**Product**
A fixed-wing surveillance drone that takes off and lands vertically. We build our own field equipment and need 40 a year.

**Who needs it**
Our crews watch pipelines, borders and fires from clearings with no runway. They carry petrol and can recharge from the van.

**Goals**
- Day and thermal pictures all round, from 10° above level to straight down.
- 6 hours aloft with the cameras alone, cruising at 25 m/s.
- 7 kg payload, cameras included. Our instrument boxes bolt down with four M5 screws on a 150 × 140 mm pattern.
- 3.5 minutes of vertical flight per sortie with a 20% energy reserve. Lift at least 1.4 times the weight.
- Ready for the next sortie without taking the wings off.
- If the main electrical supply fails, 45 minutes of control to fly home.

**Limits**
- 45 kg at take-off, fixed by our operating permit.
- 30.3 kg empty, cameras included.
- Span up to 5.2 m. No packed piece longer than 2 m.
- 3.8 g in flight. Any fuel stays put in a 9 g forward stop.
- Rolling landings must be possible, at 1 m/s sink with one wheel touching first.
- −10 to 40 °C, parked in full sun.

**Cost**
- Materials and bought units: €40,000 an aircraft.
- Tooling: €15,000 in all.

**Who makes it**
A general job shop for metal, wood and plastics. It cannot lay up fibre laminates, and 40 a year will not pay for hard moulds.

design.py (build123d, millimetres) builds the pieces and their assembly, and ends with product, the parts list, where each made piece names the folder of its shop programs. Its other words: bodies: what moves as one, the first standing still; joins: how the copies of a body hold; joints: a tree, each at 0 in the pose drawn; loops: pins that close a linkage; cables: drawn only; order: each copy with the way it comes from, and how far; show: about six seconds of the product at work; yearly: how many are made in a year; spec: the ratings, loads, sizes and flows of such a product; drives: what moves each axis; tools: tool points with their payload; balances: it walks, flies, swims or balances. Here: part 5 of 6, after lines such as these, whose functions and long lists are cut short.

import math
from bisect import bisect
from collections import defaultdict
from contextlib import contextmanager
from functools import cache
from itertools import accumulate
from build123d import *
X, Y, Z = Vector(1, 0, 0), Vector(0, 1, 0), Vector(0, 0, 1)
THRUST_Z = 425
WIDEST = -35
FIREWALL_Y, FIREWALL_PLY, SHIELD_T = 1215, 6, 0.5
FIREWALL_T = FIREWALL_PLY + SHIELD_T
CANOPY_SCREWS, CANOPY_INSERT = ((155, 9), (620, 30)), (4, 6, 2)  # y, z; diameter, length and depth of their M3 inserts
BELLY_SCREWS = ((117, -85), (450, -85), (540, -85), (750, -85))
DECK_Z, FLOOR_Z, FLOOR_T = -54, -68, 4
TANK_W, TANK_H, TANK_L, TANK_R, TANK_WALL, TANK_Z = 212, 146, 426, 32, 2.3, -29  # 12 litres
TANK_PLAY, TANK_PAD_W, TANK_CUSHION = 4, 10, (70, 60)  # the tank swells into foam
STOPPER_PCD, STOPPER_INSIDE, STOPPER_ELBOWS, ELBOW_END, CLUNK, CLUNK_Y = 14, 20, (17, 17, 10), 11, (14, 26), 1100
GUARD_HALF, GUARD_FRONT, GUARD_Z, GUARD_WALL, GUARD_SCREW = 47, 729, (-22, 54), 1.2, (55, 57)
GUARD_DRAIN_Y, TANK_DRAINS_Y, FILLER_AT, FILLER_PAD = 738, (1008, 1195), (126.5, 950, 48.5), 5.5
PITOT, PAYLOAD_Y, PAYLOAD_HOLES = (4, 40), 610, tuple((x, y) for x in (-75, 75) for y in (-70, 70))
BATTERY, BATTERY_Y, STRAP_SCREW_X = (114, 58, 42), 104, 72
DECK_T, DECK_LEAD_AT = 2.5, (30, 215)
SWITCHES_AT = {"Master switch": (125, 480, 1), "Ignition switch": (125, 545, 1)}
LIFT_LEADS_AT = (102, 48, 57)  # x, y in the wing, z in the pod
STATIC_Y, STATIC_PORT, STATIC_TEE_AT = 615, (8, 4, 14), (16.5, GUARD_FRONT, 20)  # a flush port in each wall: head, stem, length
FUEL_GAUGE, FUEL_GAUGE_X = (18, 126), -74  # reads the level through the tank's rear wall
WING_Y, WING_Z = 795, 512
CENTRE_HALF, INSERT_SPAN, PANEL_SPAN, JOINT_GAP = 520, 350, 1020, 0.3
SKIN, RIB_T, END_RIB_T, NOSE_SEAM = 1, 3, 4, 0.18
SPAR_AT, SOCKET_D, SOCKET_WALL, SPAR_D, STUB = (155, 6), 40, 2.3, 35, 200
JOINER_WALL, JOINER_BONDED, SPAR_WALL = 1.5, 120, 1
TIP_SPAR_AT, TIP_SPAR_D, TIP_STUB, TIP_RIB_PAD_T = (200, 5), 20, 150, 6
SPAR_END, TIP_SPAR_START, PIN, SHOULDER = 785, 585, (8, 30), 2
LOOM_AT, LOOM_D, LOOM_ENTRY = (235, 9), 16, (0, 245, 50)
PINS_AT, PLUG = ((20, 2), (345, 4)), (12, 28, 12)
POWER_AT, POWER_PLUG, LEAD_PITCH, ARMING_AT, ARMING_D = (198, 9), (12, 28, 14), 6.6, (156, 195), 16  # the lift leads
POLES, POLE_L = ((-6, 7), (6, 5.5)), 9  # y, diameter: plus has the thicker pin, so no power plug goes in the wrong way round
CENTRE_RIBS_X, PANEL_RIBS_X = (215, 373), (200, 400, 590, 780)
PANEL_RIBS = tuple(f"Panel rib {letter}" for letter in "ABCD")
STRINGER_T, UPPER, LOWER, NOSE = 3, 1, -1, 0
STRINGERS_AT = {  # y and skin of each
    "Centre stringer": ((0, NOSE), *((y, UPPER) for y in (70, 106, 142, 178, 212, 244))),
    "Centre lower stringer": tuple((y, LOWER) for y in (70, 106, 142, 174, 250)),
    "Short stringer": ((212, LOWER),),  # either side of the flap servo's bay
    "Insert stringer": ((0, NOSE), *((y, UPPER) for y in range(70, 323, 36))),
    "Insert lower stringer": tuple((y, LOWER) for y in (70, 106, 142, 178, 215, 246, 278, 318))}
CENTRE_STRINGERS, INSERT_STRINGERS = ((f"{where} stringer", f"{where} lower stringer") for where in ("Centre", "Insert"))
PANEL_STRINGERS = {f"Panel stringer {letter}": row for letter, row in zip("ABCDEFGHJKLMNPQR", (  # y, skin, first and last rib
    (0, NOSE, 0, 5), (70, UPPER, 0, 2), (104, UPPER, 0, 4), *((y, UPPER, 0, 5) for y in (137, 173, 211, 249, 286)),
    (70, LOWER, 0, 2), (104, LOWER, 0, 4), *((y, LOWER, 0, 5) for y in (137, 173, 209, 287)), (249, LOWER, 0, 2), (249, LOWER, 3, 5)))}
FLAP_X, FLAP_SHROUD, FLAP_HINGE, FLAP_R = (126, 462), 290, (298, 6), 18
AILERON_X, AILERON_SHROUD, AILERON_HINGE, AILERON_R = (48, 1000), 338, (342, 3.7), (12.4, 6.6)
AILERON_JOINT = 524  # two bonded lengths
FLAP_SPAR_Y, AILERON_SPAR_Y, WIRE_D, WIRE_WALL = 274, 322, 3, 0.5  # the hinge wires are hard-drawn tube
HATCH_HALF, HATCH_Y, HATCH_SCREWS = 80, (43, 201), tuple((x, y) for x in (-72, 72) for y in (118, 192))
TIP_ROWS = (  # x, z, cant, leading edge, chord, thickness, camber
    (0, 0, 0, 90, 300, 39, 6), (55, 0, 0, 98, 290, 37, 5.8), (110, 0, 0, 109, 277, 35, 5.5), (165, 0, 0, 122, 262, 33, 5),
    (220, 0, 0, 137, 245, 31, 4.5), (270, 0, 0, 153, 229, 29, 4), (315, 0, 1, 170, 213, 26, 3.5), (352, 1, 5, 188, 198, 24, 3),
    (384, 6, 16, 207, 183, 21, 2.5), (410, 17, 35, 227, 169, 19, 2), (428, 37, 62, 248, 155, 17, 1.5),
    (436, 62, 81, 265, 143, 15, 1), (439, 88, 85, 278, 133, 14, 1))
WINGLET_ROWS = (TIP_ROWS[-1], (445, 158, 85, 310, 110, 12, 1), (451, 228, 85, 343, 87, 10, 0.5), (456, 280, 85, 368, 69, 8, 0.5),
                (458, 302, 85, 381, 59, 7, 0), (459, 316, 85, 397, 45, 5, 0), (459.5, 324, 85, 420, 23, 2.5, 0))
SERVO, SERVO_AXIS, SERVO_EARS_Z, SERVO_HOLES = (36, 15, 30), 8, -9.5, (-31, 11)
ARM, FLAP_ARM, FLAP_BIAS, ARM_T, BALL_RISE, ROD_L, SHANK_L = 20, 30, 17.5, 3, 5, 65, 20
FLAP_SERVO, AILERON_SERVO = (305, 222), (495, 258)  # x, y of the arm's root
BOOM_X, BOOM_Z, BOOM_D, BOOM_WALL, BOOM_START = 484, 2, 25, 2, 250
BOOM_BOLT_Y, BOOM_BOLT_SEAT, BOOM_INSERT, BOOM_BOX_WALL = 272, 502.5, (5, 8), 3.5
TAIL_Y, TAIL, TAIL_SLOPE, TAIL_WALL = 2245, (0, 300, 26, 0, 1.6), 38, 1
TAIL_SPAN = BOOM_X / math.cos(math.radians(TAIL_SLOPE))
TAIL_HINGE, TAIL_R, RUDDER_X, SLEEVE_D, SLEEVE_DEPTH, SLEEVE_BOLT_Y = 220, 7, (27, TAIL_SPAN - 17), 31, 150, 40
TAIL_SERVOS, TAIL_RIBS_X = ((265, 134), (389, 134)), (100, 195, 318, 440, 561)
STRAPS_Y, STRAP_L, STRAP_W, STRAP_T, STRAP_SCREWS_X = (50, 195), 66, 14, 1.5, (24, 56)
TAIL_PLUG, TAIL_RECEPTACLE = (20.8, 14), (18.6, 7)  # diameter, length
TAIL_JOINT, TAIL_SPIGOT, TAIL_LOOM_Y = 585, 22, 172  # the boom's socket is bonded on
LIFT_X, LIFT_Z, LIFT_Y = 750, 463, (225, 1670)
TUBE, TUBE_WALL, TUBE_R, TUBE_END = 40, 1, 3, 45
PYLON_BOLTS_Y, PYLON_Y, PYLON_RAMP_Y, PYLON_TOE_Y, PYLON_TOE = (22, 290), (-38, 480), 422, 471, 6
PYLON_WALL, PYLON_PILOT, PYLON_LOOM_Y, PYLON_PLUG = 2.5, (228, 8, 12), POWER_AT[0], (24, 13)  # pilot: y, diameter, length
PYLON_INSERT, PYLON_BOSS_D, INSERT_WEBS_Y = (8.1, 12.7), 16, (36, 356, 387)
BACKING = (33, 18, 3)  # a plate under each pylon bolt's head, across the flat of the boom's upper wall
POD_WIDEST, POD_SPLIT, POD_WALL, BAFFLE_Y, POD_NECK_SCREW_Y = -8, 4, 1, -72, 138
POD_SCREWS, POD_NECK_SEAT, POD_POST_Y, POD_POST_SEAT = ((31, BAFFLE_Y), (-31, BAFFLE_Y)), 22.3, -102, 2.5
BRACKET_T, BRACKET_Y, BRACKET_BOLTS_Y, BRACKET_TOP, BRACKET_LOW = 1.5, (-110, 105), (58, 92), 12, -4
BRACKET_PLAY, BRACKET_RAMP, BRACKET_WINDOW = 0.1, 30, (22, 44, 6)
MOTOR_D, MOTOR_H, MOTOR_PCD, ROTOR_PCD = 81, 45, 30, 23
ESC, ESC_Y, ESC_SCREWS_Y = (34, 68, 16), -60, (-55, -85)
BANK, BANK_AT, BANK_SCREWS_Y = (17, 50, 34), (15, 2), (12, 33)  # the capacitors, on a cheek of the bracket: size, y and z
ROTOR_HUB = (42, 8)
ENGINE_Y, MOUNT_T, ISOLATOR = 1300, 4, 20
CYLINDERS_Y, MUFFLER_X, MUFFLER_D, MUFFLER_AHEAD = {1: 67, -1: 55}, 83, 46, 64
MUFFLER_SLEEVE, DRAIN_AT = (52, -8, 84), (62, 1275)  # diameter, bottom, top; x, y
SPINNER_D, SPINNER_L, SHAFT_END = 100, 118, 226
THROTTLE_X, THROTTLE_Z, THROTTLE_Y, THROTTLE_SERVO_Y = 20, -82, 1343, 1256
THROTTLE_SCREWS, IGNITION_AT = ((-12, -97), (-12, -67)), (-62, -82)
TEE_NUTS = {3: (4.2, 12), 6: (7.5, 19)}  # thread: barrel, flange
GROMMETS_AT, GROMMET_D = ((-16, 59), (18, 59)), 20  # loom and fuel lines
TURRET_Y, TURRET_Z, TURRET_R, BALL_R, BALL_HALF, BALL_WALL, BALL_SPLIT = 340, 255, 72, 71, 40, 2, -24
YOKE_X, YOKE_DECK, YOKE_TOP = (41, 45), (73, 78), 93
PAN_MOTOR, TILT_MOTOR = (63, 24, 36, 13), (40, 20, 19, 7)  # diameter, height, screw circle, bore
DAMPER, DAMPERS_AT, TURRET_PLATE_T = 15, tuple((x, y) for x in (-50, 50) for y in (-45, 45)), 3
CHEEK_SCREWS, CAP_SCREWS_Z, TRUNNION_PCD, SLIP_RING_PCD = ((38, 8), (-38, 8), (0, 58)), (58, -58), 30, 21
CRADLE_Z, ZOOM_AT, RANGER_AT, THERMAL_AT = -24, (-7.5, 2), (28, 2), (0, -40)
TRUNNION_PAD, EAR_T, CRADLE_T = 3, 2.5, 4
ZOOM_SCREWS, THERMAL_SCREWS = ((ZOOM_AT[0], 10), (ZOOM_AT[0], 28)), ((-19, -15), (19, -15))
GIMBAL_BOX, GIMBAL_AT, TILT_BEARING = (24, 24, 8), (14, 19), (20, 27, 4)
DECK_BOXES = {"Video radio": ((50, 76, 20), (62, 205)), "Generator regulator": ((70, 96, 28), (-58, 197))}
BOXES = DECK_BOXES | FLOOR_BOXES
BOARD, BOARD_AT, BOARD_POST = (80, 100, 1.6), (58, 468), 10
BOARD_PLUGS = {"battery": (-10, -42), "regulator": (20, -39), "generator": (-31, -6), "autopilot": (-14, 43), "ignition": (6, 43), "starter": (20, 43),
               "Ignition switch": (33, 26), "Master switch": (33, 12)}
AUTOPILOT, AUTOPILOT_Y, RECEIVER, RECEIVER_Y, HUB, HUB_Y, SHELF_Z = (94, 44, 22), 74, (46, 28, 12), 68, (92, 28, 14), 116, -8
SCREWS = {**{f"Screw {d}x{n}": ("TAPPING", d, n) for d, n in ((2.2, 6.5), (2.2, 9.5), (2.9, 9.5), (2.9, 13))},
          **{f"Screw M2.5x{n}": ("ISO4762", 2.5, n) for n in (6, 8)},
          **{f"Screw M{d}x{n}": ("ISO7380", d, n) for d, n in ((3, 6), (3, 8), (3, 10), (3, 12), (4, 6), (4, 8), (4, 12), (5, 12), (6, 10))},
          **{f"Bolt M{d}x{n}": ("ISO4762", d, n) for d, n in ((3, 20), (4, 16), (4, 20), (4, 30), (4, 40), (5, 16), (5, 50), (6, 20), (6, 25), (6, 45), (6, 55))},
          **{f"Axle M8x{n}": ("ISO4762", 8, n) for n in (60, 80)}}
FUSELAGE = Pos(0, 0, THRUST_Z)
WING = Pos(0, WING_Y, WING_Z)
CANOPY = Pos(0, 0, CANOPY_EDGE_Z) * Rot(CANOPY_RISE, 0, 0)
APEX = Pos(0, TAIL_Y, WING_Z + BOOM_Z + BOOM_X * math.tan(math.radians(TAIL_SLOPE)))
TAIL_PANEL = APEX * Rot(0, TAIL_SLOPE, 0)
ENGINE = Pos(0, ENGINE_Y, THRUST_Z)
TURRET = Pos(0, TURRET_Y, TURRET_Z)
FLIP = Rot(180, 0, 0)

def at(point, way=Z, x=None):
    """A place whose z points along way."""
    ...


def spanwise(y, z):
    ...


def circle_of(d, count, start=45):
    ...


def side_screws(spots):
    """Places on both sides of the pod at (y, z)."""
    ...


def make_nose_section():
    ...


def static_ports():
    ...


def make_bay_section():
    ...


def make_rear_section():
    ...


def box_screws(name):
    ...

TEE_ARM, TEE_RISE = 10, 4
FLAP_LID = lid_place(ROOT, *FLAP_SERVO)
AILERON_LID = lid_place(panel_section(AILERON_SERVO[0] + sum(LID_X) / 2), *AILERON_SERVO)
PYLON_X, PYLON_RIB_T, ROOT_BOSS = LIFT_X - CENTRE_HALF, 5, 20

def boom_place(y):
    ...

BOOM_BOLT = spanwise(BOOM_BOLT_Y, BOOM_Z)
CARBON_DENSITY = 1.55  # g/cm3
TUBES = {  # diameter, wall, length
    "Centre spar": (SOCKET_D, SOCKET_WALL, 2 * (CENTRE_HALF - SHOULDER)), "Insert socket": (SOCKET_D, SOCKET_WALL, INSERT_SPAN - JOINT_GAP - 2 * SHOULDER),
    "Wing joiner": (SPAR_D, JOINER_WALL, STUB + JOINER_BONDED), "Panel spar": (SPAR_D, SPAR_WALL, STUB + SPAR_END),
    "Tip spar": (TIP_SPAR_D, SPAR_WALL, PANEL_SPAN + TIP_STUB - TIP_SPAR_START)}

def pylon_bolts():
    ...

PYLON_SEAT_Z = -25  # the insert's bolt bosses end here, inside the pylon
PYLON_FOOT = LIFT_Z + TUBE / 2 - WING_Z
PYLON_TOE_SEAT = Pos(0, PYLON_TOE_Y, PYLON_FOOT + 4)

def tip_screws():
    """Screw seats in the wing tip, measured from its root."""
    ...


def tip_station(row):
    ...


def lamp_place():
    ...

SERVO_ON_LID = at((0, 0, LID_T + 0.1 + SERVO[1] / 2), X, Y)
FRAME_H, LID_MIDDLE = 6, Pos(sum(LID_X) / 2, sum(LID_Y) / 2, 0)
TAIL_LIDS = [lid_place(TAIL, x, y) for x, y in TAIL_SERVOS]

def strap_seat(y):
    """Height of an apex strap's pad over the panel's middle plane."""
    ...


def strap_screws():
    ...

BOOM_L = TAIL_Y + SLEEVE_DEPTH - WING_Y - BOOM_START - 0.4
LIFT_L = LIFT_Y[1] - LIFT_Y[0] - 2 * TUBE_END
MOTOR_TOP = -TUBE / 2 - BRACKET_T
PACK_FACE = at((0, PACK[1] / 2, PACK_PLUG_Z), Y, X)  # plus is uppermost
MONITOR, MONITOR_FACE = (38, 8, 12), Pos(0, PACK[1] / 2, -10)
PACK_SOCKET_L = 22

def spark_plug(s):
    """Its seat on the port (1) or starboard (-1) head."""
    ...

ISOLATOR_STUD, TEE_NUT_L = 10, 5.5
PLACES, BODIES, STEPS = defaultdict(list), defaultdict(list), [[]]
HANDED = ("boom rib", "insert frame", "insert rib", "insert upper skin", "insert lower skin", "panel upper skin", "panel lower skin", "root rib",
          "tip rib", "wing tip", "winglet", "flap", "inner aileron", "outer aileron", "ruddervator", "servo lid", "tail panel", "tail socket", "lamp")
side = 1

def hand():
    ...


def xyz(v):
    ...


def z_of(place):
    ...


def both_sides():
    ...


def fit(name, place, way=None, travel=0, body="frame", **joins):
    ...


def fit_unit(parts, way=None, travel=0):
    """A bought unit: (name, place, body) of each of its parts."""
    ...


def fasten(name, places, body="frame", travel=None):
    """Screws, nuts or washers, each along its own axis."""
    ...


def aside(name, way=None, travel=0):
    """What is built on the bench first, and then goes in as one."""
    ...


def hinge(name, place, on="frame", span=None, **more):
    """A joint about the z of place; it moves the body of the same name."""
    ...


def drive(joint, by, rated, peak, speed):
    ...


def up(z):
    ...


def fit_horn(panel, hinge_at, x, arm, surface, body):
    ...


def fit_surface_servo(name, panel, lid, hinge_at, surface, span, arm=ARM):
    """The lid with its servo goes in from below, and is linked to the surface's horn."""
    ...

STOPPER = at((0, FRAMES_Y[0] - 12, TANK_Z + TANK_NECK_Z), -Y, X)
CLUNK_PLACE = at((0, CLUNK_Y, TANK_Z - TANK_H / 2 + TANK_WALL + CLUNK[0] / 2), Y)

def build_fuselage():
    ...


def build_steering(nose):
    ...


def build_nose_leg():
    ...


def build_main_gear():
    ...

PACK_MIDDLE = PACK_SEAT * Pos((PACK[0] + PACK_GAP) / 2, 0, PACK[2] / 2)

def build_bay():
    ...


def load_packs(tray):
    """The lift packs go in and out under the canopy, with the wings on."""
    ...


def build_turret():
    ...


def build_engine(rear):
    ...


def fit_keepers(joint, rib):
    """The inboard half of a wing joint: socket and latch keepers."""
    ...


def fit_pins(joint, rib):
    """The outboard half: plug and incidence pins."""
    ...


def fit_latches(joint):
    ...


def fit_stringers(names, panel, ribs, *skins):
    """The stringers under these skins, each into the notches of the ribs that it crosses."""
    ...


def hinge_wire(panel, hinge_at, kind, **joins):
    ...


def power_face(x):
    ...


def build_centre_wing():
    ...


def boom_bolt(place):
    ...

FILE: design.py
def build_tail():
    for _ in both_sides():
        root = WING * boom_place(BOOM_START + 0.2)
        with aside("tail boom", Y, 180):
            boom = fit("Tail boom", root)
            for end in (root, root * up(BOOM_L) * FLIP):
                fit("Tail plug", end, -z_of(end), TAIL_PLUG[1] + 3, glue=boom)
        fasten("Bolt M4x40", WING * BOOM_BOLT * up(BOOM_BOLT_SEAT), travel=60)
    hinge_at = (TAIL_HINGE, 0)
    with aside("tail", Y, SLEEVE_DEPTH + 10):
        for _ in both_sides():
            panel = fit("tail panel", TAIL_PANEL, X if side < 0 else None, 20)
            socket = fit("tail socket", TAIL_PANEL, Plane(TAIL_PANEL).x_dir, TAIL_SPIGOT + 5, glue=panel)
            fit("Tail receptacle", WING * boom_place(TAIL_Y - WING_Y + SLEEVE_DEPTH) * FLIP, -Y, SLEEVE_DEPTH + 15, glue=socket)
            surface = hinge(f"{hand().lower()} ruddervator", TAIL_PANEL * spanwise(*hinge_at) * up(TAIL_SPAN / 2), span=(-25, 25))
            with aside("ruddervator", Y, 100):
                shell = fit("ruddervator", TAIL_PANEL * Pos(0, *hinge_at), body=surface)
                for x, _ in TAIL_SERVOS:
                    fit_horn(TAIL_PANEL, hinge_at, x, ARM, shell, surface)
            hinge_wire(TAIL_PANEL, hinge_at, "ruddervator", glue=socket)
            for which, lid in zip(("upper", "lower"), TAIL_LIDS):
                fit_surface_servo(f"{surface} {which} servo", TAIL_PANEL, lid, hinge_at, surface, (-25, 25))
        for y in STRAPS_Y:
            fit("Apex strap", APEX * Pos(0, y, strap_seat(y) / math.cos(math.radians(TAIL_SLOPE))), Z, 20)
        for _ in both_sides():
            fasten("Screw 2.9x9.5", [TAIL_PANEL * p * up(STRAP_T) for p in strap_screws()])
    for _ in both_sides():
        boom_bolt(Pos(BOOM_X, TAIL_Y + SLEEVE_BOLT_Y, WING_Z + BOOM_Z))


def build_lift_unit(pod_place, end, boom):
    """Bracket, motor, controller, capacitors, pod and rotor at one end of a lift boom."""
    outward, rotor = -Plane(pod_place).y_dir, f"{hand().lower()} {end} rotor"
    motor, base = pod_place * up(MOTOR_TOP) * FLIP, pod_place * up(MOTOR_TOP)
    hinge(rotor, motor * FLIP)
    necks = [pod_place * Pos(0, POD_NECK_SCREW_Y, 0) * turn for turn in (Pos(), FLIP)]
    for neck in necks:
        fit("Rivet nut", neck * up(TUBE / 2), z_of(neck), 12, crimp=boom)
    fit("Boom plug", pod_place, outward, 65)
    with aside("lift motor", -Z, 40):
        bracket = fit("Motor bracket", pod_place)
        fit("Clinch nut", base * Pos(0, POD_POST_Y, BRACKET_T), Z, 40, press=bracket)
        drive(rotor, fit_unit([("Lift stator", motor), ("Lift bell", motor, rotor)], -Z, 10), 4.5, 7, 31000)
        fasten("Screw M4x8", [base * up(BRACKET_T) * p for p in circle_of(MOTOR_PCD, 4)])
        fit("Motor controller", base * Pos(0, ESC_Y, BRACKET_T), Z, 40)
        fasten("Screw M3x8", [base * Pos(0, y, 0) * FLIP for y in ESC_SCREWS_Y])
        bank = pod_place * at((-side * (TUBE / 2 + BRACKET_PLAY), *BANK_AT), X * side, -Z * side)
        fit("Capacitor bank", bank, Z, 25)
        fasten("Screw M3x6", [bank * Pos(0, y - BANK_AT[0], -BRACKET_T) * FLIP for y in BANK_SCREWS_Y])
    cheek = TUBE / 2 + BRACKET_PLAY + BRACKET_T
    fasten("Bolt M5x50", [pod_place * spanwise(y, 0) * up(cheek) for y in BRACKET_BOLTS_Y])
    fasten("Lock nut M5", [pod_place * spanwise(y, 0) * FLIP * up(cheek) for y in BRACKET_BOLTS_Y], travel=14)
    fit("Pod tub", pod_place, -Z, 85)
    fasten("Screw M4x8", base * Pos(0, POD_POST_Y, -POD_POST_SEAT) * FLIP, travel=40)
    fit("Pod lid", pod_place, Z, 30)
    fasten("Screw 2.9x9.5", [pod_place * Pos(x, y, POD_SPLIT - 3) * FLIP for x, y in POD_SCREWS], travel=60)
    fasten("Screw M4x8", [neck * up(POD_NECK_SEAT) for neck in necks], travel=14)
    hub = motor * up(MOTOR_H)
    fit("Anticlockwise rotor" if (side > 0) == (end == "front") else "Clockwise rotor", hub, -Z, 10, rotor)
    fit("Rotor plate", hub * up(ROTOR_HUB[1]), -Z, 10, rotor)
    fasten("Bolt M4x16", [hub * up(ROTOR_HUB[1] + 2) * p for p in circle_of(ROTOR_PCD, 4)], rotor)


def build_insert():
    joint, boom_top = WING * Pos(CENTRE_HALF, 0, 0), Pos(LIFT_X, WING_Y, WING_Z + PYLON_FOOT)
    plug = boom_top * Pos(0, PYLON_LOOM_Y, 1) * Rot(0, 180, 0)
    backings = [boom_top * Pos(0, y, -TUBE_WALL) for y in PYLON_BOLTS_Y]
    with aside("wing insert", X, STUB + 10):
        frame = fit("insert frame", joint)
        socket = fit("Insert socket", joint * spanwise(*SPAR_AT) * up(JOINT_GAP + SHOULDER), X, INSERT_SPAN, glue=frame)
        rib = fit("insert rib", joint, X, INSERT_SPAN - PYLON_X + 5, glue=[socket, frame])
        fit("Wing joiner", joint * spanwise(*SPAR_AT) * up(-STUB), -X, JOINER_BONDED + 5, glue=socket)
        nose, below, above = (fit_stringers(INSERT_STRINGERS, joint, [frame, frame, rib], skin) for skin in (NOSE, LOWER, UPPER))
        lower = fit("insert lower skin", joint, -Z, 50, glue=[frame, rib, *nose, *below])
        fit("insert upper skin", joint, Z, 60, glue=[frame, rib, *nose, *above, lower])
        for p in pylon_bolts():
            fit("Threaded insert", joint * p * up(PYLON_SEAT_Z) * FLIP, -Z, 15, press=frame)
        pylon = fit("Pylon", joint * Pos(PYLON_X, 0, 0), -Z, 35, glue=lower)
        fit("Pylon socket", plug, -Z, 30, glue=pylon)
        fit_pins(joint, frame)
        fit("Power plug", joint * power_face(JOINT_GAP), -X, 15, glue=frame)
        fit_keepers(joint * Pos(INSERT_SPAN, 0, 0), rib)
    fit_latches(joint)
    with aside("lift boom", -Z, 30):
        boom = fit("Lift boom", Pos(LIFT_X, LIFT_Y[0] + TUBE_END, LIFT_Z))
        for place, end in zip(backings, (-Y, Y)):  # each goes in on a rod from the nearer end, and a bolt holds it up while its glue sets
            fit("Backing plate", place, [Z * -2, end * LIFT_L / 2], glue=boom)
        fit("Rivet nut", boom_top * Pos(0, PYLON_TOE_Y, 0), Z, 12, crimp=boom)
        fit("Pylon plug", plug, Z, 16, glue=boom)
        build_lift_unit(Pos(LIFT_X, LIFT_Y[0], LIFT_Z), "front", boom)
        build_lift_unit(Pos(LIFT_X, LIFT_Y[1], LIFT_Z) * Rot(0, 0, 180), "rear", boom)
    fasten("Bolt M6x20", [p * up(-BACKING[2]) * FLIP for p in backings], travel=60)
    fasten("Screw M4x12", joint * Pos(PYLON_X, 0, 0) * PYLON_TOE_SEAT, travel=20)


def build_panel():
    joint = WING * Pos(CENTRE_HALF + INSERT_SPAN, 0, 0)
    tip = joint * Pos(PANEL_SPAN + JOINT_GAP, 0, 0)
    aileron = hinge(f"{hand().lower()} aileron", joint * spanwise(*AILERON_HINGE) * up(AILERON_JOINT), span=(-20, 20))
    with aside("wing panel", X, STUB + 10):
        root = fit("root rib", joint)
        spar = fit("Panel spar", joint * spanwise(*SPAR_AT) * up(-STUB), X, STUB + 25, glue=root)
        ribs = [fit(name, joint * Pos(x, 0, 0), X, SPAR_END - x + 5, glue=spar) for name, x in zip(PANEL_RIBS, PANEL_RIBS_X)]
        tip_spar = fit("Tip spar", joint * spanwise(*TIP_SPAR_AT) * up(TIP_SPAR_START), X, 205, glue=ribs[2:])
        end = fit("tip rib", joint, X, TIP_STUB + 25, glue=tip_spar)
        web = fit("Aileron spar", joint * Pos(0, AILERON_SPAR_Y + RIB_T / 2, 0), Z, 40, glue=ribs)
        fit("Hinge lug", joint * Pos(AILERON_JOINT, *AILERON_HINGE), Y, 15, glue=web)
        ribs = [root, *ribs, end]
        bones = [*ribs, web, *fit_stringers(PANEL_STRINGERS, joint, ribs, NOSE)]
        lower = fit("panel lower skin", joint, -Z, 50, glue=bones + fit_stringers(PANEL_STRINGERS, joint, ribs, LOWER))
        fit("Servo frame", joint * AILERON_LID * LID_MIDDLE, Z, 70, glue=lower)
        fit("panel upper skin", joint, Z, 60, glue=[*bones, *fit_stringers(PANEL_STRINGERS, joint, ribs, UPPER), lower])
        with aside("aileron", Y, 80):
            inner = fit("inner aileron", joint * Pos(0, *AILERON_HINGE), body=aileron)
            fit("outer aileron", joint * Pos(0, *AILERON_HINGE), X, 20, aileron, glue=inner)
            fit_horn(joint, AILERON_HINGE, AILERON_SERVO[0], ARM, inner, aileron)
        hinge_wire(joint, AILERON_HINGE, "aileron")
        fit_surface_servo(f"{aileron} servo", joint, AILERON_LID, AILERON_HINGE, aileron, (-20, 20))
        fit_pins(joint, root)
        shell = fit("wing tip", tip, X, TIP_STUB + 10)
        fasten("Screw 2.9x9.5", [tip * p for p in tip_screws()], travel=16)
        fit("winglet", tip, Plane(tip_station(WINGLET_ROWS[0])).x_dir, 20, glue=shell)
        fit("lamp", tip * lamp_place(), z_of(lamp_place()), 8, glue=shell)
    fit_latches(joint)


def build_aircraft():
    nose, rear = build_fuselage()
    build_steering(nose)
    tray = build_bay()
    fit("Belly panel", FUSELAGE, -Z, 60)
    fasten("Screw 2.9x9.5", [FUSELAGE * p * up(0.12) for p in side_screws(BELLY_SCREWS)])
    build_nose_leg()
    build_main_gear()
    build_turret()
    build_engine(rear)
    build_centre_wing()
    build_tail()
    for _ in both_sides():
        build_insert()
        build_panel()
    load_packs(tray)
    fit("Canopy", FUSELAGE * CANOPY, z_of(CANOPY), 140)
    fasten("Screw M3x8", [FUSELAGE * p for p in side_screws(CANOPY_SCREWS)])


# ================================================================ Cables and hoses
# Except for the lift packs' leads, each is a twin or multi-core lead; a flat one is drawn at its thickness
CABLES = []


def cable(d, frame, *points, body="frame", finish="black rubber", then=(0, None)):
    """Straight runs between corners in a frame, with bends of 3.5 diameters. then: how many of the last corners are on another body."""
    corners = [p if isinstance(p, Vector) else (frame * Pos(p)).position for p in points]
    bodies, last, through = [body] * (len(corners) - then[0]) + [then[1]] * then[0], len(corners) - 2, []
    for k, (a, b) in enumerate(zip(corners, corners[1:])):
        way, reach = (b - a).normalized(), min(3.5 * d, (0.9 if k in (0, last) else 0.48) * (b - a).length)
        through += [[on, xyz(p), xyz(way)] for on, p in zip(bodies[k:], (a + way * reach * (k > 0), b - way * reach * (k < last)))]
    CABLES.append({"d": d, "finish": finish, "through": through})


def board_plug(name, z):
    """A lead's last two corners: over its plug on the power board, and on it."""
    x, y = (a + b for a, b in zip(BOARD_AT, BOARD_PLUGS[name]))
    return (x, y, z), (x, y, FLOOR_Z + BOARD_POST + BOARD[2])


def on_box(name, dx, dy, z):
    size, (x, y) = BOXES[name]
    return (x + dx, y + dy, z), (x + dx, y + dy, (DECK_Z if name in DECK_BOXES else FLOOR_Z) + size[2])


OVER_TANK, OVER_GUARD = TANK_Z + TANK_H / 2 + 4.5, GUARD_Z[1] + 8  # the first lies between the tank and the wing bridges


def aft_along_wall(way, z, climb, lane):
    """Past the payload's room on the port (1) or starboard (-1) wall, and behind it up over the fuel guard into a lane over the tank."""
    return (way * 112, 524, z), (way * 112, climb, z), (lane, climb + 4, OVER_GUARD), (lane, 775, OVER_GUARD), (lane, 830, OVER_TANK)


def into_wing(x, hub=False):
    """From a lane over the tank up into the wing, and forward over the spar to the autopilot or the servo hub."""
    y, top = (HUB_Y - 8, HUB[2]) if hub else (AUTOPILOT_Y + 16, AUTOPILOT[2])
    corners = (x, LOOM_ENTRY[1], OVER_TANK + THRUST_Z - WING_Z), (x, LOOM_ENTRY[1], 14), (x, 190, 30), (x, 135, 31.5), (x, y, 31), (x, y, SHELF_Z + top)
    return [(WING * Pos(p)).position for p in corners]


def from_hub(k, y, z):
    """The k-th lead on its way over the spar to the wing's loom holes."""
    x = 27 + 8 * k
    return [(x, HUB_Y - 8, SHELF_Z + HUB[2]), (x, HUB_Y - 8, 31), (x, 188, 31), (x + 6, y, z), (HATCH_HALF - 6, y, z)]


def through_firewall(lane, x, z):
    return (lane, 1150, OVER_TANK), (x, FIREWALL_Y - 22, z), (x, FIREWALL_Y + 11, z)


def wire_fuselage():
    red, (loom_x, loom_z), behind = "red rubber", GROMMETS_AT[0], FIREWALL_Y + 11
    generator, servos, video = "Generator regulator", "Servo regulator", "Video radio"
    terminal = Vector(30, BATTERY_Y + BATTERY[1] / 2, DECK_Z + BATTERY[2] - 8)
    cable(6, FUSELAGE, tuple(terminal), tuple(terminal + Y * 20), (30, 200, 12), (80, 246, 12), (80, 400, 12), *board_plug("battery", 8), finish=red)
    cable(5, FUSELAGE, *on_box(generator, -28, 38, -6)[::-1], (-102, 400, -28), *aft_along_wall(-1, -28, 714, -38), *through_firewall(-38, loom_x - 3, loom_z + 3.5),
          (loom_x - 3, 1310, 60), (-10, 1395, 44), (0, 1422, 34), (0, ENGINE_Y + 138, 31))
    cable(6, FUSELAGE, *on_box(generator, -18, 38, -2)[::-1], (-76, 428, -2), *board_plug("generator", -2), finish=red)
    cable(2.5, FUSELAGE, *on_box(generator, -10, 38, 8)[::-1], (-68, 424, 8), *board_plug("starter", 8))
    cable(5, FUSELAGE, *on_box(servos, 12.5, -22, -24)[::-1], *board_plug("regulator", -24), finish=red)
    cable(5, FUSELAGE, *on_box(servos, -12.5, 22, -17)[::-1], *aft_along_wall(-1, -17, 698, -8), *into_wing(-8, True))
    cable(3, FUSELAGE, *board_plug("autopilot", -8)[::-1], (70, 522, -8), *aft_along_wall(1, -8, 692, 1), *into_wing(1))
    cable(3, FUSELAGE, *on_box("Telemetry radio", -12, 10, -11)[::-1], *aft_along_wall(-1, -11, 690, -3), *into_wing(-3))
    cable(3, FUSELAGE, *on_box(video, 18, 0, -17)[::-1], (108, 400, -17), *aft_along_wall(1, -17, 706, 8), *into_wing(8))
    cable(3, FUSELAGE, *on_box(servos, -12.5, 0, -32)[::-1], *on_box("Telemetry radio", 0, 0, -32))
    cable(3, FUSELAGE, *on_box(video, 10, 14, -10)[::-1], (72, 420, -10), (30, 420, -14), *on_box(servos, 2.5, -24, -14))
    for name, (x, y, z) in SWITCHES_AT.items():
        over, plug = board_plug(name, z)
        cable(3, FUSELAGE, plug, over, *[(over[0], y, z)] * (over[1] != y), (x - 18, y, z))
    ring = FLOOR_Z + DAMPER + EAR_T  # the turret's leads have plugs just above its slip ring
    cable(3, FUSELAGE, (44, BOXES[video][1][1] + BOXES[video][0][1] / 2, -40), (44, 262, -40), (4, 300, -40), (4, TURRET_Y - 3, -40), (4, TURRET_Y - 3, ring))
    cable(3, FUSELAGE, *on_box(servos, -7.5, -24, -40)[::-1], (-4, TURRET_Y - 3, -40), (-4, TURRET_Y - 3, ring))
    cable(2.5, FUSELAGE, (3, TURRET_Y + 4, ring), (3, TURRET_Y + 4, -40), (3, TURRET_Y + 44, -40), (3, TURRET_Y + 44, -57), (3, TURRET_Y + PAN_MOTOR[0] / 2, -57))
    cable(2.5, FUSELAGE, (SERVO[1] / 2, DECK_LEAD_AT[1], -74), (*DECK_LEAD_AT, -74), (*DECK_LEAD_AT, -24), (60, 238, -24), (90, 256, -24), (100, 400, -12.5),
          *aft_along_wall(1, -12.5, 699, 4.5), *into_wing(4.5, True))
    cable(3, FUSELAGE, *board_plug("ignition", -22.5)[::-1], (40, 522, -22.5), *aft_along_wall(-1, -22.5, 706, -32), *through_firewall(-32, loom_x - 4.5, loom_z - 3),
          (-28, behind, 40), (-28, behind, IGNITION_AT[1] + 32), (IGNITION_AT[0] + 16, behind, IGNITION_AT[1] + 28), (IGNITION_AT[0] + 16, behind, IGNITION_AT[1] + 17))
    cable(2.5, FUSELAGE, *into_wing(-13.5, True)[::-1], *through_firewall(-13.5, loom_x + 4, loom_z + 1), (-12, behind + 4, -56),
          (-24, THROTTLE_SERVO_Y - 10, -62), (-24, THROTTLE_SERVO_Y - 10, THROTTLE_Z), (THROTTLE_X - 31.5, THROTTLE_SERVO_Y - 10, THROTTLE_Z))
    for s, y in CYLINDERS_Y.items():  # spark leads
        plug, z = ENGINE_Y + y - 13, -64 + 6 * s
        cable(5, FUSELAGE, (IGNITION_AT[0] + 8 * s, FIREWALL_Y + 22, IGNITION_AT[1] + 6), (IGNITION_AT[0] + 8 * s, 1275, z), (s * 70, 1290, z), (s * 96, 1308, -38),
              (s * 112, plug - 26, -12), (s * 110, plug - 5.5, 0))
    cable(2.5, FUSELAGE, (IGNITION_AT[0] + 12, FIREWALL_Y + 22, IGNITION_AT[1] - 9), (-32, 1300, -96), (-26, 1385, -80), (-14, ENGINE_Y + 120, -22))  # Hall pickup
    side_of_receiver, top = RECEIVER[0] / 2, SHELF_Z + AUTOPILOT[2]
    cable(2.5, WING, (side_of_receiver, RECEIVER_Y, top + 9), (side_of_receiver + 12, RECEIVER_Y, top + 9), (side_of_receiver + 12, RECEIVER_Y, top))
    cable(3, WING, (-31, AUTOPILOT_Y + 6, top), (-31, AUTOPILOT_Y + 6, top + 12), (-31, HUB_Y - 11.5, top + 12), (-31, HUB_Y - 11.5, SHELF_Z + HUB[2]))  # the servos' commands


def wire_sensors():
    """From the packs' monitors, the ignition unit and the fuel gauge to the autopilot, and from both heads to the ignition unit."""
    x, y, z = (FUSELAGE.inverse() * PACK_MIDDLE * MONITOR_FACE * Pos(0, MONITOR[1] / 2, 0)).position
    cable(2.5, FUSELAGE, (MONITOR[0] / 2 - x, y, z), (x - MONITOR[0] / 2, y, z))
    cable(2.5, FUSELAGE, (x, y + MONITOR[1] / 2, z), (x, y + 22, z), (70, 500, 10), (100, 520, 8), (106, 540, 8), (106, 676, 8), (20.5, 680, OVER_GUARD),
          (20.5, 775, OVER_GUARD), (20.5, 830, OVER_TANK), *into_wing(20.5))
    (loom_x, loom_z), behind, (unit_x, unit_z) = GROMMETS_AT[0], FIREWALL_Y + 11, IGNITION_AT
    cable(2.5, FUSELAGE, *into_wing(-18)[::-1], *through_firewall(-18, loom_x, loom_z - 4), (-22, behind, 10), (-22, behind, unit_z + 8), (unit_x + 24, behind, unit_z + 8))
    y = FIREWALL_Y - FIREWALL_T - 9
    cable(2, FUSELAGE, (FUEL_GAUGE_X, y, TANK_Z + FUEL_GAUGE[1] / 2), (FUEL_GAUGE_X, y, 58), (-21.5, 1150, 58), (-21.5, 1135, OVER_TANK), *into_wing(-21.5))
    for s in CYLINDERS_Y:
        tab, z = (FUSELAGE.inverse() * ENGINE * spark_plug(s) * Pos(-14, 0, 1.2)).position, -57 + 6 * s
        cable(2, FUSELAGE, (unit_x + 8 * s, FIREWALL_Y + 22, unit_z + 13), (unit_x + 8 * s, 1272, z), (s * 68, 1287, z), (s * 92, 1305, -33), (tab.X, tab.Y - 10, -4), tuple(tab))


def lay_hoses():
    """Pickup, feed, filler, vent and drain hoses of the tank, and the pitot's and static ports'."""
    yellow, (x, z), behind = "yellow rubber", GROMMETS_AT[1], FIREWALL_Y + 11
    tubes = circle_of(STOPPER_PCD, 3, 90)
    vent, _, feed = ((STOPPER * tube * up(-STOPPER_INSIDE)).position for tube in tubes)

    def from_elbow(k, lane):
        _, y, height = (STOPPER * tubes[k] * up(STOPPER_ELBOWS[k])).position
        return (ELBOW_END, y, height), (lane, y, height), (lane, y, OVER_TANK)

    cable(5, FUSELAGE, tuple(feed), tuple(feed + Y * 50), tuple(CLUNK_PLACE.position - Y * 70), tuple(CLUNK_PLACE.position), finish=yellow)
    cable(5, FUSELAGE, *from_elbow(2, 27), *through_firewall(27, x - 3, z), (x - 3, 1262, z), (8, 1292, 20), (8, 1292, -68), (8, THROTTLE_Y - 14, -72), finish=yellow)
    cable(5, FUSELAGE, *from_elbow(1, 40), (40, *FILLER_AT[1:]), (FILLER_AT[0] - 22, *FILLER_AT[1:]), finish=yellow)
    cable(5, FUSELAGE, tuple(vent), tuple(vent + Y * 30), (0, vent.Y + 45, TANK_Z + TANK_H / 2 - TANK_WALL - 3), finish=yellow)
    cable(5, FUSELAGE, *from_elbow(0, 33.5), *through_firewall(33.5, x + 3, z), (24, behind, -56), (DRAIN_AT[0], DRAIN_AT[1] - 4, -92), (*DRAIN_AT, -132), finish=yellow)
    cable(7, FUSELAGE, (0, GUARD_DRAIN_Y, GUARD_Z[0] - 8), (0, GUARD_DRAIN_Y, -122), finish=yellow)
    cable(4, FUSELAGE, (0, PITOT[1], WIDEST), (0, 58, WIDEST), (66, 70, WIDEST), (74, 92, -30), (92, 160, -22), (108, 290, -22), *aft_along_wall(1, -22, 713, 12.5),
          *into_wing(12.5), finish="white rubber")
    x, y, z = Vector(STATIC_TEE_AT) - Y * TEE_RISE
    for p in static_ports():
        stem = (p * up(-STATIC_PORT[2])).position
        s = math.copysign(1, stem.X)
        cable(4, FUSELAGE, tuple(stem), (s * 107, STATIC_Y, WIDEST), (s * 107, y, WIDEST), (x + s * 35, y, z), (x + s * TEE_ARM, y, z), finish="white rubber")
    cable(4, FUSELAGE, (x, y, z + TEE_ARM), (x, y - 2, OVER_GUARD), (x, 775, OVER_GUARD), (x, 830, OVER_TANK), *into_wing(x), finish="white rubber")


def wire_turret():
    neck, drop, camera = YOKE_DECK[1] + 4, YOKE_X[1] + 6, ZOOM_AT[0] - 23
    (x, y), half, z = GIMBAL_AT, GIMBAL_BOX[1] / 2, CRADLE_Z - CRADLE_T - 5

    def down_the_arm(s):
        return (s * 1.5, 0, neck + 2), (s * 3, 0, neck), (s * drop, 0, neck), (s * drop, 0, 70), (s * (drop + 1), 9, 58), (s * (drop + 6), 4, 28), (s * (drop + 9), 0, 0)

    cable(2.5, TURRET, *down_the_arm(1), (YOKE_X[0], 0, 0), body="turret pan")
    cable(2.5, TURRET, *down_the_arm(-1), (camera - 2, -2, 0), (camera - 2, 47, 0), (camera + 8, 48, z), (x - 8, 48, z), (x - 8, y + half, z),
          body="turret pan", then=(5, "turret tilt"))
    cable(2, TURRET, (x + 8, y + half, z), (x + 8, 48, z), (8, 48, -12), (8, 38, -12), body="turret tilt")
    cable(2, TURRET, (x - 8, y - half, z), (x - 8, -2, z), body="turret tilt")


def wire_wing():
    insert, panel = WING * Pos(CENTRE_HALF, 0, 0), WING * Pos(CENTRE_HALF + INSERT_SPAN, 0, 0)
    (y, z), root, case = LOOM_AT, JOINT_GAP + PLUG[0], SERVO_ON_LID * Pos(-12, 0, -1.5 - SERVO[2])
    cable(6, WING, *from_hub(0, y, z + 3.5), (CENTRE_HALF - PLUG[0], y, z + 2))
    end = (FLAP_LID * case).position
    cable(2.5, WING, *from_hub(2, y + 4, z - 3), (CENTRE_RIBS_X[0] + 12, y + 4, z - 3), tuple(end - X * 20), tuple(end))
    ends, sleeve = [(lid * case).position for lid in TAIL_LIDS], TAIL_SPAN
    cable(4, WING, *from_hub(1, y - 4, z - 3), (FLAP_X[1] + 6, y - 4, z - 3), (BOOM_X, y - 6, BOOM_Z), (BOOM_X, BOOM_START - TAIL_RECEPTACLE[1], BOOM_Z))
    cable(4, WING, *((BOOM_X + 5, BOOM_START + 0.2 + along, BOOM_Z + 5) for along in (TAIL_PLUG[1], BOOM_L - TAIL_PLUG[1])))
    cable(4, TAIL_PANEL, (sleeve, SLEEVE_DEPTH + TAIL_RECEPTACLE[1], 0), (sleeve, TAIL_LOOM_Y, 0), (ends[1].X - 12, TAIL_LOOM_Y, 0), tuple(ends[1] - X * 12), tuple(ends[1]))
    cable(2.5, TAIL_PANEL, tuple(ends[1] - Y * 8), tuple(ends[1] - Y * 8 - X * 18), (ends[1].X - 20, TAIL_LOOM_Y, 0), (ends[0].X - 12, TAIL_LOOM_Y, 0), tuple(ends[0] - X * 12), tuple(ends[0]))
    cable(6, insert, (root, y, z), (INSERT_SPAN - PLUG[0], y, z))
    end = (AILERON_LID * case).position
    cable(2.5, panel, (root, y + 3, z), (PANEL_RIBS_X[1] + 10, y + 3, z), tuple(end - X * 18), tuple(end))
    cable(2, panel, (root, y - 3, z), (PANEL_SPAN + TIP_STUB + 20, y, z),
          *((Pos(PANEL_SPAN, 0, 0) * tip_station(r) * Pos(0, r[3] + 0.42 * r[4], r[6])).position + panel.position for r in TIP_ROWS[5:-2]),
          (panel * Pos(PANEL_SPAN + JOINT_GAP, 0, 0) * lamp_place() * up(-4)).position)

def wire_lift():
    """10 mm2 from a pack to its pylon, and 6 mm2 from the boom's plug to each controller."""
    insert, (wall_x, wing_y, pod_z), (power_y, power_z) = WING * Pos(CENTRE_HALF, 0, 0), LIFT_LEADS_AT, POWER_AT
    low, socket, plug = LIFT_Z - WING_Z - 11, PYLON_FOOT + 1 + PYLON_PLUG[1], PYLON_FOOT + 1 - PYLON_PLUG[1]
    controllers = [LIFT_Y[k] - WING_Y - end * (ESC_Y + ESC[1] / 2) for k, end in enumerate((-1, 1))]
    for (pole, _), way, colour in zip(POLES, (1, -1), ("red rubber", "black rubber")):
        back = (PACK_MIDDLE * PACK_FACE * Pos(0, pole, PACK_SOCKET_L)).position
        x, y, z = wall_x + way * LEAD_PITCH / 2, power_y - way * LEAD_PITCH / 2, 20 + 4 * way
        wing = (x, wing_y, pod_z + THRUST_Z - WING_Z), (x, wing_y, 24), (x, 130, 31.5), (x, y - 20, 31), (x + 12, y, power_z)
        run = [back, back + Y * 26, (112, 524, z), (112, 692 - 12 * way, z), (x, 732 - 12 * way, pod_z), *((WING * Pos(p)).position for p in wing)]
        stops = (ARMING_AT[0] - 7, ARMING_AT[0] + 7) if way > 0 else ()  # plus passes the arming socket
        points = [(WING * Pos(stop, y, power_z)).position for stop in (*stops, CENTRE_HALF - POWER_PLUG[0])]
        cable(6, FUSELAGE, *run, points[0], finish=colour)
        if stops:
            cable(6, FUSELAGE, *points[1:], finish=colour)
        cable(6, insert, (JOINT_GAP + POWER_PLUG[0], y, power_z), (PYLON_X, y, power_z), (PYLON_X, y, socket), finish=colour)
        for end, esc in zip((-1, 1), controllers):
            start, lane = (PYLON_X + 4 + 2.7 * way, power_y + 4 * end), PYLON_X + 11.7 + 2.7 * way
            cable(5, insert, (*start, plug), (*start, low), (lane, power_y + 60 * end, low), (lane, esc, low), finish=colour)
    cable(3, insert, (JOINT_GAP + PLUG[0], LOOM_AT[0] - 8, LOOM_AT[1]), (150, power_y + 12, power_z + 6), (195, power_y, power_z + 6), (PYLON_X + 8, power_y, power_z + 6),
          (PYLON_X + 8, power_y, socket))
    for k, (end, esc) in enumerate(zip((-1, 1), controllers)):
        start = PYLON_X - 7, power_y + 4 * end
        cable(2, insert, (*start, plug), (*start, low), (PYLON_X - 11, esc, low))
        cable(5, Pos(LIFT_X, LIFT_Y[k], LIFT_Z) * Rot(0, 0, 180 * k), (0, -45, MOTOR_TOP + BRACKET_T + ESC[2]), (0, -45, 12), (36, -45, 8), (36, -45, -28), (26, -30, -28))
        for x, colour in ((-3, "red rubber"), (3, "black rubber")):  # the capacitors lie across the controller's input
            cable(3.5, Pos(LIFT_X, LIFT_Y[k], LIFT_Z) * Rot(0, 0, 180 * k), (x, BANK_AT[0] - BANK[1] / 2, BANK_AT[1] - 4), (x, ESC_Y + ESC[1] / 2, -12), finish=colour)


def wire_aircraft():
    wire_fuselage()
    wire_sensors()
    lay_hoses()
    wire_turret()
    for _ in both_sides():
        wire_wing()
        wire_lift()
    return CABLES


# ================================================================ Pieces
GREY = "#8a909b paint"
MADE = {
    ("PA12", GREY): ("Nose section", "Bay section", "Rear section", "Upper cowl", "Lower cowl", "Wing hatch", "Pylon", "Pod lid", "Pod tub", "boom rib",
                     "root rib", "tip rib", "wing tip", "winglet", "flap", "inner aileron", "outer aileron", "ruddervator", "servo lid", "tail panel", "tail socket"),
    ("PA12", "white paint"): ("Turret yoke", "Turret cheek", "Ball shell", "Ball cap"),
    ("PA12", "black paint"): ("Spinner",),
    ("PA12", "light grey plastic"): ("Centre box", "insert frame", "insert rib", "Servo frame", "Boom plug", "Throttle bracket", "Pack tray", "Fuel guard"),
    ("ASA", GREY): ("Canopy", "Belly panel", "Centre upper skin", "Centre lower skin", "insert upper skin", "insert lower skin",
                    "panel upper skin", "panel lower skin"),
    ("HDPE", "white plastic"): ("Fuel tank",),
    ("plywood", "plywood"): ("Firewall", "Bay floor", "Centre rib", *PANEL_RIBS, "Flap spar", "Aileron spar"),
    ("spruce", "spruce"): (*STRINGERS_AT, *PANEL_STRINGERS),
    ("phenolic laminate", "brown plastic"): ("Hinge lug",),
    ("aluminium 7075-T6", "aluminium"): ("Longeron", "Wing bridge", "Gear hardpoint", "Engine plate", "Steering arm"),
    ("aluminium 7075-T6", "#33353a paint"): ("Gear arch", "Nose leg", "Nose fork"),
    ("aluminium 6061-T6", GREY): ("Lift boom",),
    ("aluminium 6061-T6", "aluminium"): ("Flap horn", "Control horn", "Rotor plate", "Engine standoff", "Spinner backplate", "Axle spacer", "Bearing spacer",
                                         "Steering housing", "Trunnion", "Camera cradle", "Turret plate", "Tank bar", "Backing plate"),
    ("aluminium 5052-H32", "aluminium"): ("Motor bracket", "Battery strap", "Apex strap", "Firewall shield"),
    ("stainless steel 304", "stainless steel"): ("Flap wire", "Aileron wire", "Ruddervator wire"),
    ("alloy steel 42CrMo4", "zinc steel"): ("Steering shaft",),  # bought hardened and tempered
    ("mild steel S235", "zinc steel"): ("Trim weight",),
    ("FR4", "green plastic"): ("Power board",)}
PITCH = {2.5: 0.45, 3: 0.5, 4: 0.7, 5: 0.8, 6: 1, 10: 1.5, 12: 1}


def threads(d, places, z0, z1, male=False):
    return [{"male": male, "d": d, "pitch": PITCH[d], "from": xyz((p * up(z0)).position), "to": xyz((p * up(z1)).position)} for p in places]


def unit(name, finish, grams, material=None, tapped=None):
    return {"bought": name, "finish": finish, "grams": grams, **({"material": material} if material else {}), **({"threads": tapped} if tapped else {})}


def bought_pieces():
    lift, engine = "brushless outrunner motor 81 x 45 with fan, 12S, 140 Kv, 4.5 kW peak", "61 cc twin four-stroke petrol engine with mufflers, head temperature sensors and a 500 W starter motor that is also its 150 W generator"
    servo, flap_servo = (f"15 mm digital servo 7.4 V 2.5 N m, steel gears, {reach} mm arm" for reach in (ARM, FLAP_ARM))
    pan, tilt = (f"hollow-shaft gimbal motor {d} x {h}, 12 V, with absolute encoder and driver" for d, h, *_ in (PAN_MOTOR, TILT_MOTOR))
    link, latch, wheel, slip = "ball link M3 with threaded stud", "flush draw latch with keeper", "aircraft wheel 150 x 31, solid tyre", "capsule slip ring 12.4, 12 ways, 2 A"
    arming = "anti-spark arming plug and socket 200 A"
    black, dark, here = "black plastic", "#26272b paint", [Pos()]
    pieces = {
        "Lift stator": unit(lift, dark, 370, tapped=threads(4, circle_of(MOTOR_PCD, 4), 0, 8)),
        "Lift bell": unit(lift, dark, 185, tapped=threads(4, circle_of(ROTOR_PCD, 4), MOTOR_H, MOTOR_H - 8)),
        "Anticlockwise rotor": unit("carbon propeller 31 x 10 in, anticlockwise", black, 105),
        "Clockwise rotor": unit("carbon propeller 31 x 10 in, clockwise", black, 105),
        "Motor controller": unit("brushless speed controller 12S 100 A, 120 A for 10 s, with brake and CAN telemetry", dark, 100,
                                 tapped=threads(3, [Pos(0, y - ESC_Y, 0) for y in ESC_SCREWS_Y], 0, 7)),
        "Capacitor bank": unit("low-ESR capacitor bank 3600 uF 63 V for long battery leads", dark, 34, tapped=threads(3, [Pos(0, y - BANK_AT[0], 0) for y in BANK_SCREWS_Y], 0, 7)),
        "Lift battery": unit("hard-case lithium-polymer flight pack 12S 44.4 V 8 Ah 25 C, 35 C for 10 s, with 200 A fuse, shunt, thermistor, protection that cuts off only the charge, "
                             "keyed contacts and balance socket", "blue plastic", 2150),
        "Pack monitor": unit("plug-in battery monitor 12S: cell voltages, current and temperature by CAN", black, 8),
        "Head sensor": unit(engine, "copper", 2),
        "Fuel gauge": unit("self-adhesive capacitive fuel level strip 126 x 18 on foam, 5 V 0.1 W", "black foam", 12, "foam"),
        "Static port": unit("flush static port 8 x 14 for a 4 mm hose", "aluminium", 0.5, "aluminium 6061-T6"),
        "Hose tee": unit("hose tee 4 mm with a bonding foot", "white plastic", 0.8, "PA6"),
        "Clinch nut": {"bought": "CLINCH M4"},
        "Pack socket": unit("keyed battery connector in a nylon shell, 2 poles, 200 A", black, 16, "PA6"),
        "Pack strap": {**unit("hook-and-loop cinch strap 20 x 600, polyester webbing", "black fabric", 12, "fabric"), "flexible": True},
        "Power plug": unit("keyed float-mount blind-mate plug, 2 poles, 200 A", black, 14), "Power socket": unit("keyed blind-mate socket, 2 poles, 200 A", black, 14),
        "Pylon plug": unit("keyed float-mount round plug, 2 poles 200 A and 4 signal ways", black, 16),
        "Pylon socket": unit("keyed round socket, 2 poles 200 A and 4 signal ways", black, 16),
        "Tail boom": unit(f"high-modulus carbon tube {BOOM_D} x {BOOM_D - 2 * BOOM_WALL} x {BOOM_L:.0f}, 190 GPa, cut and cross-drilled", "#1c1c1f plastic", 310),
        **{name: unit(f"roll-wrapped carbon wing tube {d} x {d - 2 * wall:g} x {length:g}, 100 GPa, cut to length", "#1c1c1f plastic",
                      round(math.pi * (d - wall) * wall * length * CARBON_DENSITY / 1000)) for name, (d, wall, length) in TUBES.items()},
        "Arming socket": unit(arming, black, 10), "Arming plug": unit(arming, "red plastic", 8),
        "Engine": unit(engine, "aluminium", 1850, "aluminium A380"),
        "Crankshaft": unit(engine, "steel", 330, "alloy steel 42CrMo4", threads(10, here, SHAFT_END, SHAFT_END - 24, True) + threads(4, here, SHAFT_END, SHAFT_END - 14)),
        "Generator stator": unit(engine, "copper", 260), "Generator rotor": unit(engine, dark, 190),
        "Muffler": unit(engine, "#3a3836 paint", 130, "stainless steel 304"),
        "Muffler sleeve": unit("basalt-fibre exhaust sleeve 46 x 3, good to 700 C, with its steel tie", "#3a3836 paint", 28),
        "Throttle lever": unit(engine, "brass", 8, tapped=threads(3, [Pos(ARM, 0, 0)], ARM_T, 0)),
        "Pusher propeller": unit("carbon pusher propeller 22 x 12 in", black, 125),
        "Ignition unit": unit("twin-spark ignition unit 12 to 28 V 8 W with Hall pickup; reports speed and two head temperatures by CAN", "aluminium", 120),
        **{name: unit("miniature locking toggle switch 28 V 6 A", "steel", 6, tapped=[{**threads(6, here, 5, -3, True)[0], "pitch": 0.75}]) for name in SWITCHES_AT},
        "Switch nut": {"bought": "ISO4035 M6x0.75"},
        "Tank stopper": unit("expanding petrol tank stopper 25 with three elbow tubes", "black rubber", 18, "rubber FKM"),
        "Fuel filler": unit("dry-break petrol filler valve M12 x 1 with cap", "aluminium", 10, "aluminium 6061-T6", threads(12, here, -16, 0, True)),
        "Filler nut": {"bought": "ISO4035 M12x1"},
        "Tank pad": unit(f"self-adhesive nitrile foam strip {TANK_PAD_W} x {TANK_PLAY}", "black foam", 3, "foam"),
        "Tank cushion": unit("self-adhesive nitrile foam pad 70 x 60 x 19", "black foam", 6, "foam"),
        "Fuel clunk": unit("weighted petrol pickup with felt filter 14 x 26", "brass", 14, "brass C360"),
        "Grommet": unit("fluoro-rubber grommet for a 20 mm hole, 20 x 15, 6.5 mm panel", "black rubber", 4, "rubber FKM"),
        "Pitot tube": unit("pitot tube 4 x 40", "aluminium", 1, "aluminium 6061-T6"),
        "Tail plug": unit("keyed round blind-mate plug, 6 ways, 7.5 A", black, 6), "Tail receptacle": unit("keyed round blind-mate socket, 6 ways, 7.5 A", black, 5),
        "Engine isolator": unit("rubber buffer 20 x 20, M6 x 10 stud and M6 female", "black rubber", 18,
                                tapped=threads(6, here, -ISOLATOR_STUD, 0, True) + threads(6, [up(ISOLATOR) * FLIP], 0, 7)),
        **{f"Tee nut M{d}": unit(f"pronged tee nut M{d} x {TEE_NUT_L}", "zinc steel", d * d / 10, "mild steel S235", threads(d, here, 1, -TEE_NUT_L)) for d in TEE_NUTS},
        "Rivet nut": unit("blind rivet nut M4 for a 6 hole", "aluminium", 0.6, "aluminium 5052-H32", threads(4, here, 0.8, -9)),
        "Turret damper": unit("rubber buffer 15 x 15, M4 female both ends", "black rubber", 6, tapped=threads(4, [Pos(), up(DAMPER) * FLIP], 0, 5)),
        "Servo": unit(servo, dark, 36), "Servo arm": unit(servo, "aluminium", 4, tapped=threads(3, [Pos(ARM, 0, 0)], ARM_T, 0)),
        "Flap servo": unit(flap_servo, dark, 36), "Flap servo arm": unit(flap_servo, "aluminium", 5, tapped=threads(3, [Pos(FLAP_ARM, 0, 0)], ARM_T, 0)),
        "Ball stud": unit(link, "steel", 1, "steel C45", threads(3, here, 0, -ARM_T, True)),
        "Ball socket": unit(link, black, 0.6, "PA6-GF30", threads(3, [spanwise(0, 0)], SHANK_L, 5.5)),
        "Pushrod": {"bought": f"ROD M3x{ROD_L}"}, "Jam nut": {"bought": "ISO4032 M3"},
        "Wing latch": unit(latch, "#55585e paint", 15, "aluminium 7075-T6"), "Latch keeper": unit(latch, "#55585e paint", 5, "aluminium 7075-T6"),
        "Wing plug": unit("float-mount blind-mate plug, 9 ways, 7.5 A, 1 mm of float", black, 7), "Wing socket": unit("blind-mate socket, 9 ways, 7.5 A", black, 7),
        "Wing pin": {"bought": "ISO2338 8x30"}, "Arm pin": {"bought": "ISO2338 3x20"},
        "Threaded insert": unit("brass heat-set insert M6 x 12.7 for an 8.1 hole", "brass", 3, "brass C360", threads(6, here, 0, -PYLON_INSERT[1])),
        "Insert M3": {"bought": "INSERT M3x6"}, "Insert M4": {"bought": "INSERT M4x8"},
        "Port lamp": unit("LED navigation light 12 V 2 W, red", "#c8ccd2 plastic", 6), "Starboard lamp": unit("LED navigation light 12 V 2 W, green", "#c8ccd2 plastic", 6),
        "Wheel hub": unit(wheel, black, 62, "PA6-GF30"), "Tyre": unit(wheel, "black rubber", 125, "rubber"),
        **{f"Wheel bearing {ring} ring": {"bought": "BEARING 608-2RS"} for ring in ("inner", "outer")},
        **{f"Tilt bearing {ring} ring": unit("thin-section ball bearing 6704, 20 x 27 x 4", "steel", 3) for ring in ("inner", "outer")},
        "Steering bush": unit("flanged plain bush 10 x 12 x 10, flange 18, plastic", "dark grey plastic", 0.7),
        "Cable bush": unit("snap-in cable bush for a 12 hole", black, 0.9, "PA6"),
        "Slip ring": unit(slip, black, 7), "Slip ring rotor": unit(slip, black, 3),
        "Zoom camera": unit("full-HD 30x zoom block camera with laser rangefinder, 12 V 5 W", dark, 300, tapped=threads(3, [Pos(x, y, CRADLE_Z) for x, y in ZOOM_SCREWS], 0, 5)),
        "Thermal camera": unit("thermal camera core 640 x 512, 5 V 1 W", dark, 45),
        "Gimbal controller": unit("two-axis gimbal controller with gyro, 12 V, and a 5 V 1 A output", dark, 12),
        "Zoom window": unit("coated glass window 44 x 2", "clear", 8, "glass"), "Rangefinder window": unit("coated glass window 18 x 2", "clear", 1.3, "glass"),
        "Thermal window": unit("coated germanium window 66 x 20 x 2", "#1c1c22 plastic", 13, "glass"),
        "Autopilot": unit("autopilot with inertial unit, pitot and static inlets, CAN and a fuel level input, 5 V 3 W", dark, 80),
        "Servo hub": unit("servo hub with CAN, 7.4 V 20 A, 16 outputs fused at 5 A, and two at 12 V", dark, 45),
        "Satellite receiver": unit("satellite receiver with patch aerial and compass, 5 V 0.5 W", black, 25),
        "Buffer battery": unit("lithium-polymer pack 6S 22.2 V 4 Ah 20 C, charge 2 C, with protection and thermistor", "blue plastic", 590),
        "Board post": unit(f"hexagon standoff M3 x {BOARD_POST}, tapped through", "brass", 1.6, "brass C360", threads(3, here, 0, BOARD_POST)),
        **{f"Lock nut M{d}": {"bought": f"ISO10511 M{d}"} for d in (3, 4, 5, 8, 10)},
        **{f"Washer M{d}": {"bought": f"ISO7089 M{d}"} for d in (4, 6, 10)},
        **{name: {"bought": f"{standard} {'M' * (standard != 'TAPPING')}{d}x{length}"} for name, (standard, d, length) in SCREWS.items()}}
    for name, text, size, d, grams in (("Pan", pan, PAN_MOTOR, 3, (130, 70)), ("Tilt", tilt, TILT_MOTOR, 2.5, (50, 25))):
        pieces[f"{name} stator"] = unit(text, dark, grams[0], tapped=threads(d, circle_of(size[2], 4), 0, 6))
        pieces[f"{name} rotor"] = unit(text, dark, grams[1], tapped=threads(d, circle_of(size[2], 4), size[1], size[1] - 4.5))
    pieces["Pan stator"]["threads"] += threads(2.5, circle_of(SLIP_RING_PCD, 2, 0), 0, 6)
    for name, text, grams in (("Video radio", "encrypted video radio 12 V 12 W with aerial", 130), ("Telemetry radio", "encrypted telemetry radio 12 V 5 W with aerial", 85),
                              ("Generator regulator", "starter driver 25 V 20 A with start and enable inputs, rectifier and 150 W 6S charger", 260),
                              ("Servo regulator", "DC-DC converter module, 25 V to 7.4 V 20 A and 12 V 5 A", 70)):
        pieces[name] = unit(text, dark, grams, "aluminium 6061-T6", tapped=threads(3, [Pos(0, y - BOXES[name][1][1], 0) for _, y in box_screws(name)], 0, 7))
    return pieces


def made_pieces():
    return {full: {"folder": full.lower().replace(" ", "_"), "material": material, "finish": finish, **({"inside": "black paint"} if "cowl" in name else {})}
            for (material, finish), names in MADE.items() for name in names
            for full in ((f"Port {name}", f"Starboard {name}") if name in HANDED else (name,))}


def copies(name, piece):
    return [place * piece for place in PLACES[name]]


def controls(stick, flaps):
    """The servos' angles in the check before flight."""
    return {"steering servo": 28 * stick, **{f"{s} flap servo": -35 * flaps for s in ("port", "starboard")},
            "port aileron servo": 20 * stick, "starboard aileron servo": -20 * stick,
            **{f"{s} ruddervator upper servo": 25 * stick for s in ("port", "starboard")}}


build_aircraft()
ROTORS = {f"{s} {end} rotor": way for s in ("port", "starboard") for end, way in (("front", 1), ("rear", -1))}

if __name__ == "__main__":
    assembly = Compound(children=[
        *copies("Nose section", make_nose_section()),  # Nose section
        *copies("Bay section", make_bay_section()),  # Bay section
        *copies("Rear section", make_rear_section()),  # Rear section
